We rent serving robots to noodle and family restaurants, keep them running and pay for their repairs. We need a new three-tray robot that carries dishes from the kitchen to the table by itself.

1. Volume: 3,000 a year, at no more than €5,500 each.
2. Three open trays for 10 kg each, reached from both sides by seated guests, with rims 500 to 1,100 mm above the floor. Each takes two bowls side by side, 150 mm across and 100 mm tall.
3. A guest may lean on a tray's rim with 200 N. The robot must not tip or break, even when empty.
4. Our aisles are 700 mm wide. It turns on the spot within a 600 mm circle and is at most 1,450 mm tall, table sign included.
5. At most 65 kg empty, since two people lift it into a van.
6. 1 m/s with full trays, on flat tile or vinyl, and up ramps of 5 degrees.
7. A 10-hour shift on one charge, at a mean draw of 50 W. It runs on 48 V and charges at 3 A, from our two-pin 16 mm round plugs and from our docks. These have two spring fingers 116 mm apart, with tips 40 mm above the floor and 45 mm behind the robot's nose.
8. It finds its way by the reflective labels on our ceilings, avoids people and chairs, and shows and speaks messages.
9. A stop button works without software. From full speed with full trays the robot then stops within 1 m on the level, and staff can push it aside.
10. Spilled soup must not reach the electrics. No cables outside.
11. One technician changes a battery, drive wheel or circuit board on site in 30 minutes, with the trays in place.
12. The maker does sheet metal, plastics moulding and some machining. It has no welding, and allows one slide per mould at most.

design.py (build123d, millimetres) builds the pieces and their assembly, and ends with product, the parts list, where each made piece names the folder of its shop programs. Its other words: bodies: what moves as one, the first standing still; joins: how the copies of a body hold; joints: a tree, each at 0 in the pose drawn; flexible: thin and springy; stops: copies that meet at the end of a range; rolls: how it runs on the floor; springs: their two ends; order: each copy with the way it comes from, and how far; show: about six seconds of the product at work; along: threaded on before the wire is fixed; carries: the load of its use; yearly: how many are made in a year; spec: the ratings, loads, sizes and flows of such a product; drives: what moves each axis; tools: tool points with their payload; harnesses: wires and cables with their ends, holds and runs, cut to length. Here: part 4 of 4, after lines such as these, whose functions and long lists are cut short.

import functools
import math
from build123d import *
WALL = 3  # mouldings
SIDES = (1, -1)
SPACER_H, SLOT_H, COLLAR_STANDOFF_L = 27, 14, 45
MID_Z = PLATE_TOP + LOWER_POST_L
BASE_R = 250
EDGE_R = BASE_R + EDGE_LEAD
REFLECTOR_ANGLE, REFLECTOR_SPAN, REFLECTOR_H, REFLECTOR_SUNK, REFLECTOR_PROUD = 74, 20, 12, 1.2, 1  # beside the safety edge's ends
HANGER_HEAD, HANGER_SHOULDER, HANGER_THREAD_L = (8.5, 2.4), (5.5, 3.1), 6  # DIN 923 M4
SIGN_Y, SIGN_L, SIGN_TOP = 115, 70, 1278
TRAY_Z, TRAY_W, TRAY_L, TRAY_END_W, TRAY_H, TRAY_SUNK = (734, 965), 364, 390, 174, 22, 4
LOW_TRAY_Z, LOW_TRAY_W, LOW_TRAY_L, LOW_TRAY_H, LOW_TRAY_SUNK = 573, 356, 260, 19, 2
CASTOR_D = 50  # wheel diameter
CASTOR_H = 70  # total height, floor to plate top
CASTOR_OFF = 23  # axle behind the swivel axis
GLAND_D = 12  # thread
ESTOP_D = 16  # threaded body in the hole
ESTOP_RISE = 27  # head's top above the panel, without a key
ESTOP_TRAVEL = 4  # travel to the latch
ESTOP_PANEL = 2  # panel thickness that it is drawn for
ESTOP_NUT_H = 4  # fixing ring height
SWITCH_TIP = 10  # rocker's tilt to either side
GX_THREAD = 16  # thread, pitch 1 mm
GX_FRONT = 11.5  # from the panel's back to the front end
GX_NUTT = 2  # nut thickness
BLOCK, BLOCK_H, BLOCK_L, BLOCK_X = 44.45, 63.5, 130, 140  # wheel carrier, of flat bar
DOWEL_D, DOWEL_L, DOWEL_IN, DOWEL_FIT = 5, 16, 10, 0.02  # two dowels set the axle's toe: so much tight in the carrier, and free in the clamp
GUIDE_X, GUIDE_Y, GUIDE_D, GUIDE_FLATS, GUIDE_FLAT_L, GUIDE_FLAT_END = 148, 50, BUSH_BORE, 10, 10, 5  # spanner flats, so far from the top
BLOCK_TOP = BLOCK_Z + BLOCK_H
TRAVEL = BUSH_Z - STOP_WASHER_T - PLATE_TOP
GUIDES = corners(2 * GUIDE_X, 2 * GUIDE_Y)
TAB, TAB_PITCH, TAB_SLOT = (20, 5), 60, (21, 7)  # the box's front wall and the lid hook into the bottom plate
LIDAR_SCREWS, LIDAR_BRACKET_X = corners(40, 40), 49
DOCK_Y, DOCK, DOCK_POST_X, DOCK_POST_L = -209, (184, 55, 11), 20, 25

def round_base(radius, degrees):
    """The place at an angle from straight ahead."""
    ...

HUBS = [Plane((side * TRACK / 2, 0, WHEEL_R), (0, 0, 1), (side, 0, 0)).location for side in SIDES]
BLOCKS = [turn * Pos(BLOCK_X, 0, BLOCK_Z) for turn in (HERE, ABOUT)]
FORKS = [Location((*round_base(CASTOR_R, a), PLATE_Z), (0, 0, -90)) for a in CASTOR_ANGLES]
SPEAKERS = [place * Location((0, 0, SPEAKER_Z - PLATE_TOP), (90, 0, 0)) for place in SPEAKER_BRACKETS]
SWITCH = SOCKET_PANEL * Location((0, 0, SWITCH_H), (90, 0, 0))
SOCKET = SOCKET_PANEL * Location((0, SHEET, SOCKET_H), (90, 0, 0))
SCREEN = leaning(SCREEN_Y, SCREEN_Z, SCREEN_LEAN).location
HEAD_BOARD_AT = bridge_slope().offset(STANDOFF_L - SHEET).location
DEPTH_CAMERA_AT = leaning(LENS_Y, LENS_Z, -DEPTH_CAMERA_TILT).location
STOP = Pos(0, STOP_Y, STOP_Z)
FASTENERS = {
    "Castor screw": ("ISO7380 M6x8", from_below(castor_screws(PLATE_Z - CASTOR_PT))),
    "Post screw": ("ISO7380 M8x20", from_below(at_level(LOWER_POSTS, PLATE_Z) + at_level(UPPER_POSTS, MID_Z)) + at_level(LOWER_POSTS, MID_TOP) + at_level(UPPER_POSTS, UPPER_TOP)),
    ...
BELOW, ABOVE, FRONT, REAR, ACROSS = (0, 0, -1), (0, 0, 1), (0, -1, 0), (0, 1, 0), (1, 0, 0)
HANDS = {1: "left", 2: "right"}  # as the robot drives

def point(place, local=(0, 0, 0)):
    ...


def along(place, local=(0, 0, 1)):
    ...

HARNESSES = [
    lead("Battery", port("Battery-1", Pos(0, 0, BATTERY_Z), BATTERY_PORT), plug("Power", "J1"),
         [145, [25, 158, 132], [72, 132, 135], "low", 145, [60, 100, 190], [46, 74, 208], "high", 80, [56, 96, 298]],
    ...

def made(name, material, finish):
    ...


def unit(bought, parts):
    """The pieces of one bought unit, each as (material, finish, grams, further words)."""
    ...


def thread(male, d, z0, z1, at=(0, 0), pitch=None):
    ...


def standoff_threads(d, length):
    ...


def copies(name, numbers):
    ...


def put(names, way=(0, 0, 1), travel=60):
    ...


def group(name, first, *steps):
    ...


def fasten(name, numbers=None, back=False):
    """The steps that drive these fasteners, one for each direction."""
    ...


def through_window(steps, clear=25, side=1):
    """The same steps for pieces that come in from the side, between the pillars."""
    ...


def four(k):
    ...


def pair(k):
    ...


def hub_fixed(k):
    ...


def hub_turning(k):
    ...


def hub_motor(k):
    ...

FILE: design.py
def suspension(k):
    lower, upper = pair(k), [n + 4 for n in pair(k)]
    return [group(f"suspension {k}", f"Wheel carrier-{k}", put(copies("Clamp dowel", lower), BELOW), put(copies("Guide bush", lower), BELOW), put(copies("Guide bush", upper)),
                  put(copies("Guide post", lower), travel=120), put(copies("Stop washer", lower), BELOW), put(copies("Stop washer", upper))),
            put(f"@suspension {k}", travel=220)]


def carrier_nuts(k):
    return ("Tray nut", "Clinch nut") if k <= len(TRAY_Z) else ("Tray nut",)


WHITE, BLUE, STEEL = "#f4f4f2 plastic", "#1b9be0 plastic", "mild steel S235"
CARRIERS = ("Tray carrier-1", "Tray carrier-2", "Low carrier-1")
LIPS = {1: (1, 2, 3, 10, 11, 12), 2: range(4, 10)}  # on each lining

product = {
    "name": "Restaurant food delivery robot",
    "yearly": 3000,
    "pieces": {
        **made("Bottom plate", STEEL, "zinc steel"),
        **made("Middle deck", STEEL, "zinc steel"),
        **made("Upper deck", STEEL, "zinc steel"),
        **made("Board plate", "aluminium 5052-H32", "aluminium"),
        **made("Lower post", "free-cutting steel 11SMnPb30", "zinc steel"),
        **made("Upper post", "free-cutting steel 11SMnPb30", "zinc steel"),
        **made("Guide post", "hardened shaft steel", "ground steel"),
        **made("Stop sleeve", "aluminium 6061-T6", "aluminium"),
        **made("Stop washer", "rubber NBR", "black rubber"),
        **made("Spring", "spring steel", "blackened steel"),
        **made("Wheel carrier", "aluminium 6061-T6", "aluminium"),
        **made("Axle clamp", "aluminium 6061-T6", "aluminium"),
        **made("Battery box", STEEL, "zinc steel"),
        **made("Battery lid", STEEL, "zinc steel"),
        **made("Battery pad", "foam", "black foam"),
        **made("Dock insulator", "ABS V0", "#34373a plastic"),
        **made("Dock contact", "brass C260", "brass"),
        **made("Socket panel", STEEL, "zinc steel"),
        **made("Speaker bracket", STEEL, "zinc steel"),
        **made("Lidar bracket", STEEL, "zinc steel"),
        **made("Power board", "FR4", "green"),
        **made("Control board", "FR4", "green"),
        **made("Drive board", "FR4", "green"),
        **made("Head board", "FR4", "green"),
        **made("Front drum", "ABS", WHITE),
        **made("Rear drum", "ABS", WHITE),
        **made("Reflector", "acrylic", "#8e1420 plastic"),
        **made("Skirt", "ABS", "#34373a plastic"),
        **made("Slot floor", "ABS", WHITE),
        **made("Light ring", "ABS", WHITE),
        **made("Light diffuser", "PC", "#2230f0 plastic"),
        **made("Front cone", "ABS", BLUE),
        **made("Rear cone", "ABS", BLUE),
        **made("Badge", "ABS", WHITE),
        **made("Collar", "ABS", BLUE),
        **made("Cradle", STEEL, "zinc steel"),
        **made("Upright", "aluminium 6063-T6", "aluminium"),
        **made("Tray carrier", STEEL, "white paint"),
        **made("Low carrier", STEEL, "white paint"),
        **made("Top bridge", STEEL, "zinc steel"),
        **made("Front skin", "ABS", WHITE),
        **made("Rear skin", "ABS", WHITE),
        **made("Sensor panel", "ABS", WHITE),
        **made("Lining", "ABS", WHITE),
        **made("Tray lip", "rubber EPDM", "black rubber"),
        **made("Roof", "ABS", WHITE),
        **made("Screen housing", "ABS", WHITE),
        **made("Screen tape", "foam", "black foam"),
        **made("Tray", "ABS", WHITE),
        **made("Low tray", "ABS", WHITE),
        **made("Mat", "silicone", "#93a9c9 rubber"),
        **made("Low mat", "silicone", "#93a9c9 rubber"),
        **unit("brushless servo hub motor 48 V 200 W, 7 N m, 172 mm tyre, Hall sensors and 4096-count encoder, IP65", {
            "Hub axle": ("steel", "steel", 290),
            "Hub stator": ("electrical steel", "dark grey steel", 580),
            "Hub winding": ("copper", "copper", 480),
            "Hub encoder": ("FR4", "green", 10),
            "Hub bearing inner": ("steel", "steel", 14),
            "Hub bearing outer": ("steel", "steel", 25),
            "Hub magnets": ("neodymium", "nickel", 180),
            "Hub back iron": ("steel", "steel", 300),
            "Hub shell": ("aluminium", "black paint", 460),
            "Hub cover": ("aluminium", "aluminium", 170),
            "Hub tyre": ("rubber", "dark grey rubber", 520)}),
        **unit("swivel castor, top plate 60 x 60, 50 x 20 rubber, 40 kg", {
            "Castor plate": ("zinc steel", "zinc steel", 86),
            "Castor fork": ("zinc steel", "zinc steel", 93),
            "Castor wheel": ("rubber", "grey", 33)}),
        **unit("linear ball bush 12 x 21 x 30, standard, 410 N", {"Guide bush": ("bearing steel", "ground steel", 32)}),
        **unit("lithium-ion battery pack 48 V 12 Ah with protection board (BMS), 20 A fuse and thermistor", {"Battery": ("lithium-ion cells", "#2a6fd0 plastic", 4200)}),
        **unit("2D lidar, 270 degrees, USB, 5 V 2 W", {
            "Lidar": ("PC", "black plastic", 170, {"threads": [thread(False, 3, 0, 8, at) for at in LIDAR_SCREWS]})}),
        **unit("fanless navigation computer 12 V 12 W with Wi-Fi and audio amplifier", {"Computer": ("aluminium", "black paint", 520)}),
        **unit("7 inch touchscreen module 1024 x 600, USB, 5 V 4 W", {
            "Screen glass": ("glass", "#08090b plastic", 90),
            "Screen display": ("glass", "#1c2c5c plastic", 170)}),
        **unit("stereo depth camera module, 80 mm baseline, 120 degrees, USB, 5 V 2 W", {"Depth camera": ("PC", "black plastic", 14)}),
        **unit("infrared ceiling-label camera module, 120 degrees, USB, 5 V 2 W", {"Ceiling camera": ("PC", "black plastic", 40)}),
        **unit("pressure-sensing foam safety edge 44 high x 44 deep, curved to radius 290 over 118 degrees, 5 mm to switch, 30 mm of further give, 8k2 end resistor, self-adhesive", {"Safety edge": ("foam", "#747b85 rubber", 250)}),
        **unit("blue LED strip 5 V 1.5 W, 8 x 265, self-adhesive", {"LED strip": ("polyimide", "white", 4)}),
        **unit("self-adhesive sign holder 70 mm with card", {"Sign": ("PVC", "#c9d2e6 plastic", 18)}),
        **unit("emergency stop button 16 mm, 30 mm head, twist release, 2 NC", {
            "Stop button body": ("pa6", "black plastic", 5, {"threads": [thread(True, ESTOP_D, -9.5, -0.5, pitch=1)]}),
            "Stop button head": ("pa6", "red plastic", 6),
            "Stop button nut": ("pa6", "grey plastic", 1.5, {"threads": [thread(False, ESTOP_D, -ESTOP_PANEL - ESTOP_NUT_H, -ESTOP_PANEL, pitch=1)]}),
            "Stop button contacts": ("pa6", "grey plastic", 5)}),
        **unit("round rocker switch, hole 20, on-off, 6 A 250 V", {
            "Main switch": ("pa6", "black plastic", 4.1),
            "Main switch rocker": ("pc", "black plastic", 1.6)}),
        **unit("GX aviation connector, 16 mm panel socket, 2 pins, 125 V, 7 A", {
            "Charge socket": ("zinc alloy, nickel plated", "nickel", 9.6, {"threads": [thread(True, GX_THREAD, 0, GX_FRONT, pitch=1)]}),
            "Charge socket insert": ("phenolic", "black plastic", 1.2),
            "Charge socket pins": ("brass, silver plated", "brass", 0.91),
            "Charge socket nut": ("brass, nickel plated", "nickel", 1.4, {"threads": [thread(False, GX_THREAD, 2, 2 + GX_NUTT, pitch=1)]})}),
        **unit("full-range loudspeaker 52 x 52 x 32, 8 ohm, 5 W", {
            "Speaker frame": ("zinc steel", "zinc steel", 67),
            "Speaker magnet": ("hard ferrite", "black ferrite", 37),
            "Speaker cone": ("paper", "black paper", 1.4, {"flexible": True}),
            "Speaker terminals": ("tinned brass on fibre board", "tin", 0.4)}),
        **unit("rubber grommet for a 30 mm hole, 30 x 24, 4.8 mm panel", {"Grommet": ("rubber", "black rubber", 5, {"flexible": True})}),
        **unit("rubber grommet for a 14 mm hole, 14 x 9.5, 3 mm panel", {"Floor grommet": ("rubber EPDM", "white rubber", 0.9, {"flexible": True})}),
        **unit("closed-cell foam sealing tape 3 x 1, self-adhesive, 605 long", {"Seam tape": ("foam", "white foam", 0.3)}),
        **unit("aluminium round spacer M5 x 20, plain, outside 10", {"Low carrier spacer": ("aluminium", "aluminium", 3.05)}),
        "Gland": {"bought": f"GLAND M{GLAND_D}"},
        "Clamp dowel": {"bought": f"ISO2338 {DOWEL_D}x{DOWEL_L}"},
        **unit("nylon snap bush for a 22.2 mm hole, 6.4 mm panel", {"Cable bush": ("pa6", "black plastic", 1.3, {"flexible": True})}),
        **unit("male-female hexagon standoff M4 x 45 + 8, 7 across flats, brass", {"Collar standoff": ("brass", "brass", 16, standoff_threads(4, COLLAR_STANDOFF_L))}),
        **unit("male-female hexagon standoff M5 x 25 + 8, 8 across flats, brass", {"Dock standoff": ("brass", "brass", 11.5, standoff_threads(5, DOCK_POST_L))}),
        **{name: {"bought": standard + " with nylon locking patch" * standard.startswith(("ISO7380", "ISO4762"))} for name, (standard, _) in FASTENERS.items()},
        **unit("shoulder screw with slotted pan head M4 x 3, DIN 923, with nylon locking patch", {
            "Cone hanger": ("steel", "zinc steel", 2.1, {"threads": [thread(True, 4, 0, -HANGER_THREAD_L)]})}),
        **unit("flanged button head screw M4 x 16, stainless, with nylon locking patch", {
            "Lining screw": ("stainless steel", "stainless steel", 2.2, {"threads": [thread(True, 4, 0, -16)]})}),
        **unit("tapping screw with collared pan head 4.2 x 13, DIN 968, stainless", {
            "Skin screw": ("stainless steel", "stainless steel", 2.1, {"threads": [thread(True, 4.2, 0, -13, pitch=-1.4)]})}),
    },

    "bodies": {
        "chassis": ["Bottom plate-1"],
        **{f"{hand} carrier": [f"Wheel carrier-{k}", f"Axle clamp-{k}", *copies("Clamp screw", four(k)), *copies("Clamp dowel", pair(k)), *hub_fixed(k),
                               *copies("Guide bush", [n + level for n in pair(k) for level in (0, 4)])] for k, hand in HANDS.items()},
        **{f"{hand} hub": hub_turning(k) for k, hand in HANDS.items()},
        **{f"castor {part} {n}": [f"Castor {part}-{n}"] for n in four(1) for part in ("fork", "wheel")},
        "stop head": ["Stop button head-1"],
        "rocker": ["Main switch rocker-1"],
    },
    "joins": [
        *[[f"Guide bush-{n + level}", f"Wheel carrier-{k}", "glue"] for k in HANDS for n in pair(k) for level in (0, 4)],
        *[[f"Clamp dowel-{n}", f"Wheel carrier-{k}", "press"] for k in HANDS for n in pair(k)],
        *[[f"Stop washer-{n + level}", f"Guide post-{n}", "press"] for n in four(1) for level in (0, 4)],  # stretched on
        ["Charge socket insert-1", "Charge socket-1", "crimp"],
        ["Charge socket pins-1", "Charge socket insert-1", "press"],
        *[[name, "Board plate-1", "press"] for name in copies("Board standoff", 16) + copies("Plate stud", 5)],
        *[[name, "Top bridge-1", "press"] for name in copies("Board standoff", four(5)) + copies("Camera stud", 2)],
        *[[name, "Upper deck-1", "press"] for name in copies("Tower nut", 4)],
        *[[name, f"Speaker bracket-{k}", "press"] for k in HANDS for name in copies("Speaker nut", four(k))],
        *[[name, host, "press"] for k, host in enumerate(CARRIERS, 1) for nut in carrier_nuts(k) for name in copies(nut, four(k))],
        *[[name, "Battery box-1", "press"] for name in copies("Battery nut", 2)],
        ["Main switch-1", "Socket panel-1", "snap"],
        ["Cable bush-1", "Bottom plate-1", "snap"],
        ["Battery pad-1", "Battery box-1", "glue"],
        ["Battery pad-2", "Battery lid-1", "glue"],
        *[[name, "Front drum-1", "glue"] for name in copies("Reflector", 2)],
        ["Safety edge-1", "Skirt-1", "glue"],
        ["Light diffuser-1", "Light ring-1", "glue"],
        ["LED strip-1", "Light ring-1", "glue"],
        ["Badge-1", "Front cone-1", "glue"],
        ["Sensor panel-1", "Front skin-1", "glue"],
        *[[name, "Screen housing-1", "glue"] for name in ("Screen tape-1", "Roof-1", "Depth camera-1")],
        ["Screen glass-1", "Screen tape-1", "glue"],
        ["Seam tape-1", "Lining-1", "glue"],
        *[[name, f"Lining-{k}", "glue"] for k, numbers in LIPS.items() for name in copies("Tray lip", numbers)],
        ["Sign-1", "Roof-1", "glue"],
        ["Mat-1", "Tray-1", "rests"],
        ["Mat-2", "Tray-2", "rests"],
        ["Low mat-1", "Low tray-1", "rests"],
    ],
    "joints": [
        *[{"name": f"{hand} suspension", "type": "slide", "on": "chassis", "moves": f"{hand} carrier",
           "at": point(BLOCKS[k - 1], (GUIDE_X - BLOCK_X, 0, BLOCK_H / 2)), "axis": [0, 0, 1], "range": [-TRAVEL, TRAVEL]} for k, hand in HANDS.items()],
        *[{"name": f"{hand} wheel", "type": "hinge", "on": f"{hand} carrier", "moves": f"{hand} hub", "at": point(HUBS[k - 1]), "axis": [1, 0, 0]} for k, hand in HANDS.items()],
        *[{"name": f"castor swivel {n}", "type": "hinge", "on": "chassis", "moves": f"castor fork {n}", "at": point(fork), "axis": [0, 0, 1]} for n, fork in enumerate(FORKS, 1)],
        *[{"name": f"castor roll {n}", "type": "hinge", "on": f"castor fork {n}", "moves": f"castor wheel {n}",
           "at": point(fork, (-CASTOR_OFF, 0, CASTOR_D / 2 - CASTOR_H)), "axis": [1, 0, 0]} for n, fork in enumerate(FORKS, 1)],
        {"name": "emergency stop", "type": "slide", "on": "chassis", "moves": "stop head", "at": point(STOP, (0, 0, ESTOP_RISE)), "axis": [0, 0, -1], "range": [0, ESTOP_TRAVEL]},
        {"name": "main switch", "type": "hinge", "on": "chassis", "moves": "rocker", "at": point(SWITCH), "axis": along(SWITCH, (-1, 0, 0)), "range": [0, 2 * SWITCH_TIP]},
    ],
    "stops": [{"joint": f"{hand} suspension", "at": way * TRAVEL, "between": [f"Guide bush-{2 * k + level}", f"Stop washer-{2 * k + level}"]}
              for k, hand in HANDS.items() for way, level in ((-1, 0), (1, 4))],
    "springs": [{"copy": f"Spring-{n}", "from": ["chassis", [*GUIDES[n - 1], MID_Z]], "to": [f"{hand} carrier", [*GUIDES[n - 1], BLOCK_TOP]]}
                for k, hand in HANDS.items() for n in pair(k)],
    "drives": [{"joint": f"{hand} wheel", "by": [f"Hub stator-{k}", f"Hub magnets-{k}"], "rated": 7, "peak": 18, "speed": 670, "brake": False} for k, hand in HANDS.items()],  # the controller's limit of 1 m/s
    "rolls": {"along": FRONT, "wheels": [*[[f"{hand} wheel", f"Hub tyre-{k}"] for k, hand in HANDS.items()], *[[f"castor roll {n}", f"Castor wheel-{n}"] for n in four(1)]]},
    "tools": [{"on": name, "at": [0, 0, z], "payload_kg": 10} for name, z in zip(("Tray-1", "Tray-2", "Low tray-1"), (*TRAY_Z, LOW_TRAY_Z))],
    "carries": [{"on": [name], "newtons": 100} for name in ("Tray-1", "Tray-2", "Low tray-1")],
    "harnesses": HARNESSES,
    "order": [
        {"put": ["Bottom plate-1"]},
        put("Cable bush-1"),
        *[put([f"Castor {part}-{n}" for part in ("plate", "fork", "wheel")], BELOW) for n in four(1)], *fasten("Castor screw"),
        group("dock", "Dock insulator-1", put(copies("Dock contact", 2), BELOW), *fasten("Contact screw"), *fasten("Terminal screw")),
        put(copies("Dock standoff", 2), BELOW), put("@dock", BELOW, 80), *fasten("Dock screw"),
        put(copies("Lower post", 4)), *fasten("Post screw", four(1)),
        *suspension(1), *suspension(2), *fasten("Guide screw", four(1)), put(copies("Stop sleeve", 4)), put(copies("Spring", 4), travel=80),
        group("battery box", "Battery box-1", *fasten("Battery nut"), put("Battery pad-1", BELOW)), put("@battery box", travel=140), *fasten("Battery screw", four(1)),
        group("sockets", "Socket panel-1", put(["Main switch-1", "Main switch rocker-1"], along(SWITCH)),
              put(["Charge socket-1", "Charge socket insert-1", "Charge socket pins-1"], along(SOCKET, BELOW)), put("Charge socket nut-1", along(SOCKET))),
        put("@sockets"), *fasten("Bracket screw", (1, 2)),
        *[group(f"speaker bracket {k}", f"Speaker bracket-{k}", *fasten("Speaker nut", four(k))) for k in HANDS],
        *[put(f"@speaker bracket {k}") for k in HANDS], *fasten("Bracket screw", range(3, 7)),
        *[put([f"Speaker {part}-{k}" for part in ("frame", "magnet", "cone", "terminals")], along(place)) for k, place in enumerate(SPEAKERS, 1)],
        *fasten("Speaker screw"),
        group("deck", "Middle deck-1", put(copies("Grommet", 6)), put(copies("Upper post", 4)), *fasten("Post screw", four(2))),
        put("@deck"), *fasten("Post screw", four(3)), *fasten("Guide screw", four(2)),
        put("Slot floor-1", travel=240),
        group("light", "Light ring-1", put("LED strip-1"), put("Light diffuser-1")), put("@light", travel=220),
        *hub_motor(1), *hub_motor(2),  # motors, lidar and battery go in by the ways by which they are changed
        group("lidar", "Lidar bracket-1", put("Lidar-1"), *fasten("Lidar screw")),
        {"put": ["@lidar"], "path": [[0, 0, -40], [0, -150, 0]]}, *fasten("Bracket screw", (7, 8)),
        put("Battery-1", REAR, 400), group("battery lid", "Battery lid-1", put("Battery pad-2", FRONT)),
        {"put": ["@battery lid"], "path": [[0, 0, TAB[1] + 1], [0, 150, 0]]}, *fasten("Battery screw", (5, 6)),
        group("electronics", "Board plate-1", *fasten("Board standoff", range(1, 17), back=True), *fasten("Plate stud", back=True),
              put(["Power board-1", "Control board-1", *copies("Drive board", 2), "Computer-1"]), *fasten("Board screw", range(1, 17)), *fasten("Plate nut")),
        put("@electronics", travel=220), *fasten("Spacer screw"),
        group("top deck", "Upper deck-1", put(copies("Gland", 3)), *fasten("Tower nut"), put(copies("Cone hanger", 2), BELOW)), put("@top deck"), *fasten("Post screw", four(4)),
        put(copies("Collar standoff", 4)), put("Collar-1", travel=80), *fasten("Collar screw"),
        *[group(f"carrier {k}", host, *[step for nut in carrier_nuts(k) for step in fasten(nut, four(k))]) for k, host in enumerate(CARRIERS, 1)],
        group("bridge", "Top bridge-1", *fasten("Board standoff", four(5), back=True), *fasten("Camera stud", back=True),
              put("Head board-1", along(HEAD_BOARD_AT)), *fasten("Board screw", four(5)), put("Ceiling camera-1"), *fasten("Camera nut")),
        put(copies("Cradle", 2), travel=80), *fasten("Tower screw"),
        put(copies("Upright", 4), travel=100), *fasten("Cradle screw"),
        put("@carrier 1", travel=350), *fasten("Middle carrier screw"),
        put("@carrier 2", travel=120), *fasten("Top carrier screw"),
        put("@bridge"), *fasten("Bridge screw"),
        group("front", "Front skin-1", put("Sensor panel-1", FRONT)), put("@front", FRONT, 260), put("Rear skin-1", REAR, 260),
        group("roof", "Roof-1", put("Screen housing-1", travel=150), {"put": ["Depth camera-1"], "path": [along(DEPTH_CAMERA_AT, (0, 0, -20)), [0, 0, -60]]},
              put("Screen tape-1", along(SCREEN)), put(["Screen glass-1", "Screen display-1"], along(SCREEN)),
              put(["Stop button body-1", "Stop button head-1"]), put("Stop button nut-1", BELOW, 120), put("Stop button contacts-1", BELOW, 120)),
        put("@roof", travel=150),
        group("lining 1", "Lining-1", put(copies("Floor grommet", pair(1))), put("Seam tape-1", (-1, 0, 0))), group("lining 2", "Lining-2", put(copies("Floor grommet", pair(2)))),
        put("@lining 1", (1, 0, 0), 260), put("@lining 2", (-1, 0, 0), 260),
        *through_window(fasten("Lining screw", four(1)) + fasten("Skin screw", range(1, 8))),
        *through_window(fasten("Lining screw", four(2)) + fasten("Skin screw", range(8, 15)), side=-1),
        *through_window([put(copies("Low carrier spacer", 4)), put("@carrier 3")]), *through_window(fasten("Low carrier screw"), 60),
        *through_window([put(["Low tray-1", *copies("Tray", 2)])]), *through_window(fasten("Tray screw"), 50),
        *[put(copies("Tray lip", LIPS[k]), (side, 0, 0), 200) for k, side in enumerate(SIDES, 1)],
        *through_window([put(["Low mat-1", *copies("Mat", 2)])]),
        group("cone", "Front cone-1", put("Badge-1", FRONT)), put("@cone", FRONT, 260), *fasten("Cone foot screw"),
        put("Rear cone-1", REAR, 260), *fasten("Cone screw"),
        group("drum", "Front drum-1", *[put(f"Reflector-{k}", (*round_base(1, side * REFLECTOR_ANGLE), 0)) for k, side in enumerate(SIDES, 1)]),
        put("@drum", FRONT, 260), put("Rear drum-1", REAR, 260),
        group("bumper", "Skirt-1", put("Safety edge-1", FRONT)), put("@bumper", FRONT, 260), put("Skirt-2", REAR, 260), *fasten("Drum screw"),
        put("Sign-1"),
    ],
    "show": [
        {"light": True, "seconds": 0.5},
        {"move": {"roll": 600}, "seconds": 2},
        {"move": {"roll": 700, "left suspension": 8, "right suspension": 8}, "seconds": 0.5},
        {"move": {"roll": 800, "left suspension": 0, "right suspension": 0}, "seconds": 0.5},
        {"move": {f"castor swivel {n}": 180 for n in four(1)}, "seconds": 0.8},
        {"move": {"roll": 0}, "seconds": 2},
    ],
    "spec": {"size": [2 * BASE_R, BASE_R + EDGE_R, SIGN_TOP], "volts": 48, "watts": 50, "run_hours": 10,  # watts: the mean over a shift
             "grams": 55000,
             "loads": [{"on": name, "newtons": 200, "way": BELOW, "at": [width / 2 - WALL, 0, z]}  # a guest leans on a tray's rim
                       for name, width, z in (("Tray-2", TRAY_W, TRAY_Z[1]), ("Low tray-1", LOW_TRAY_W, LOW_TRAY_Z))]},
}
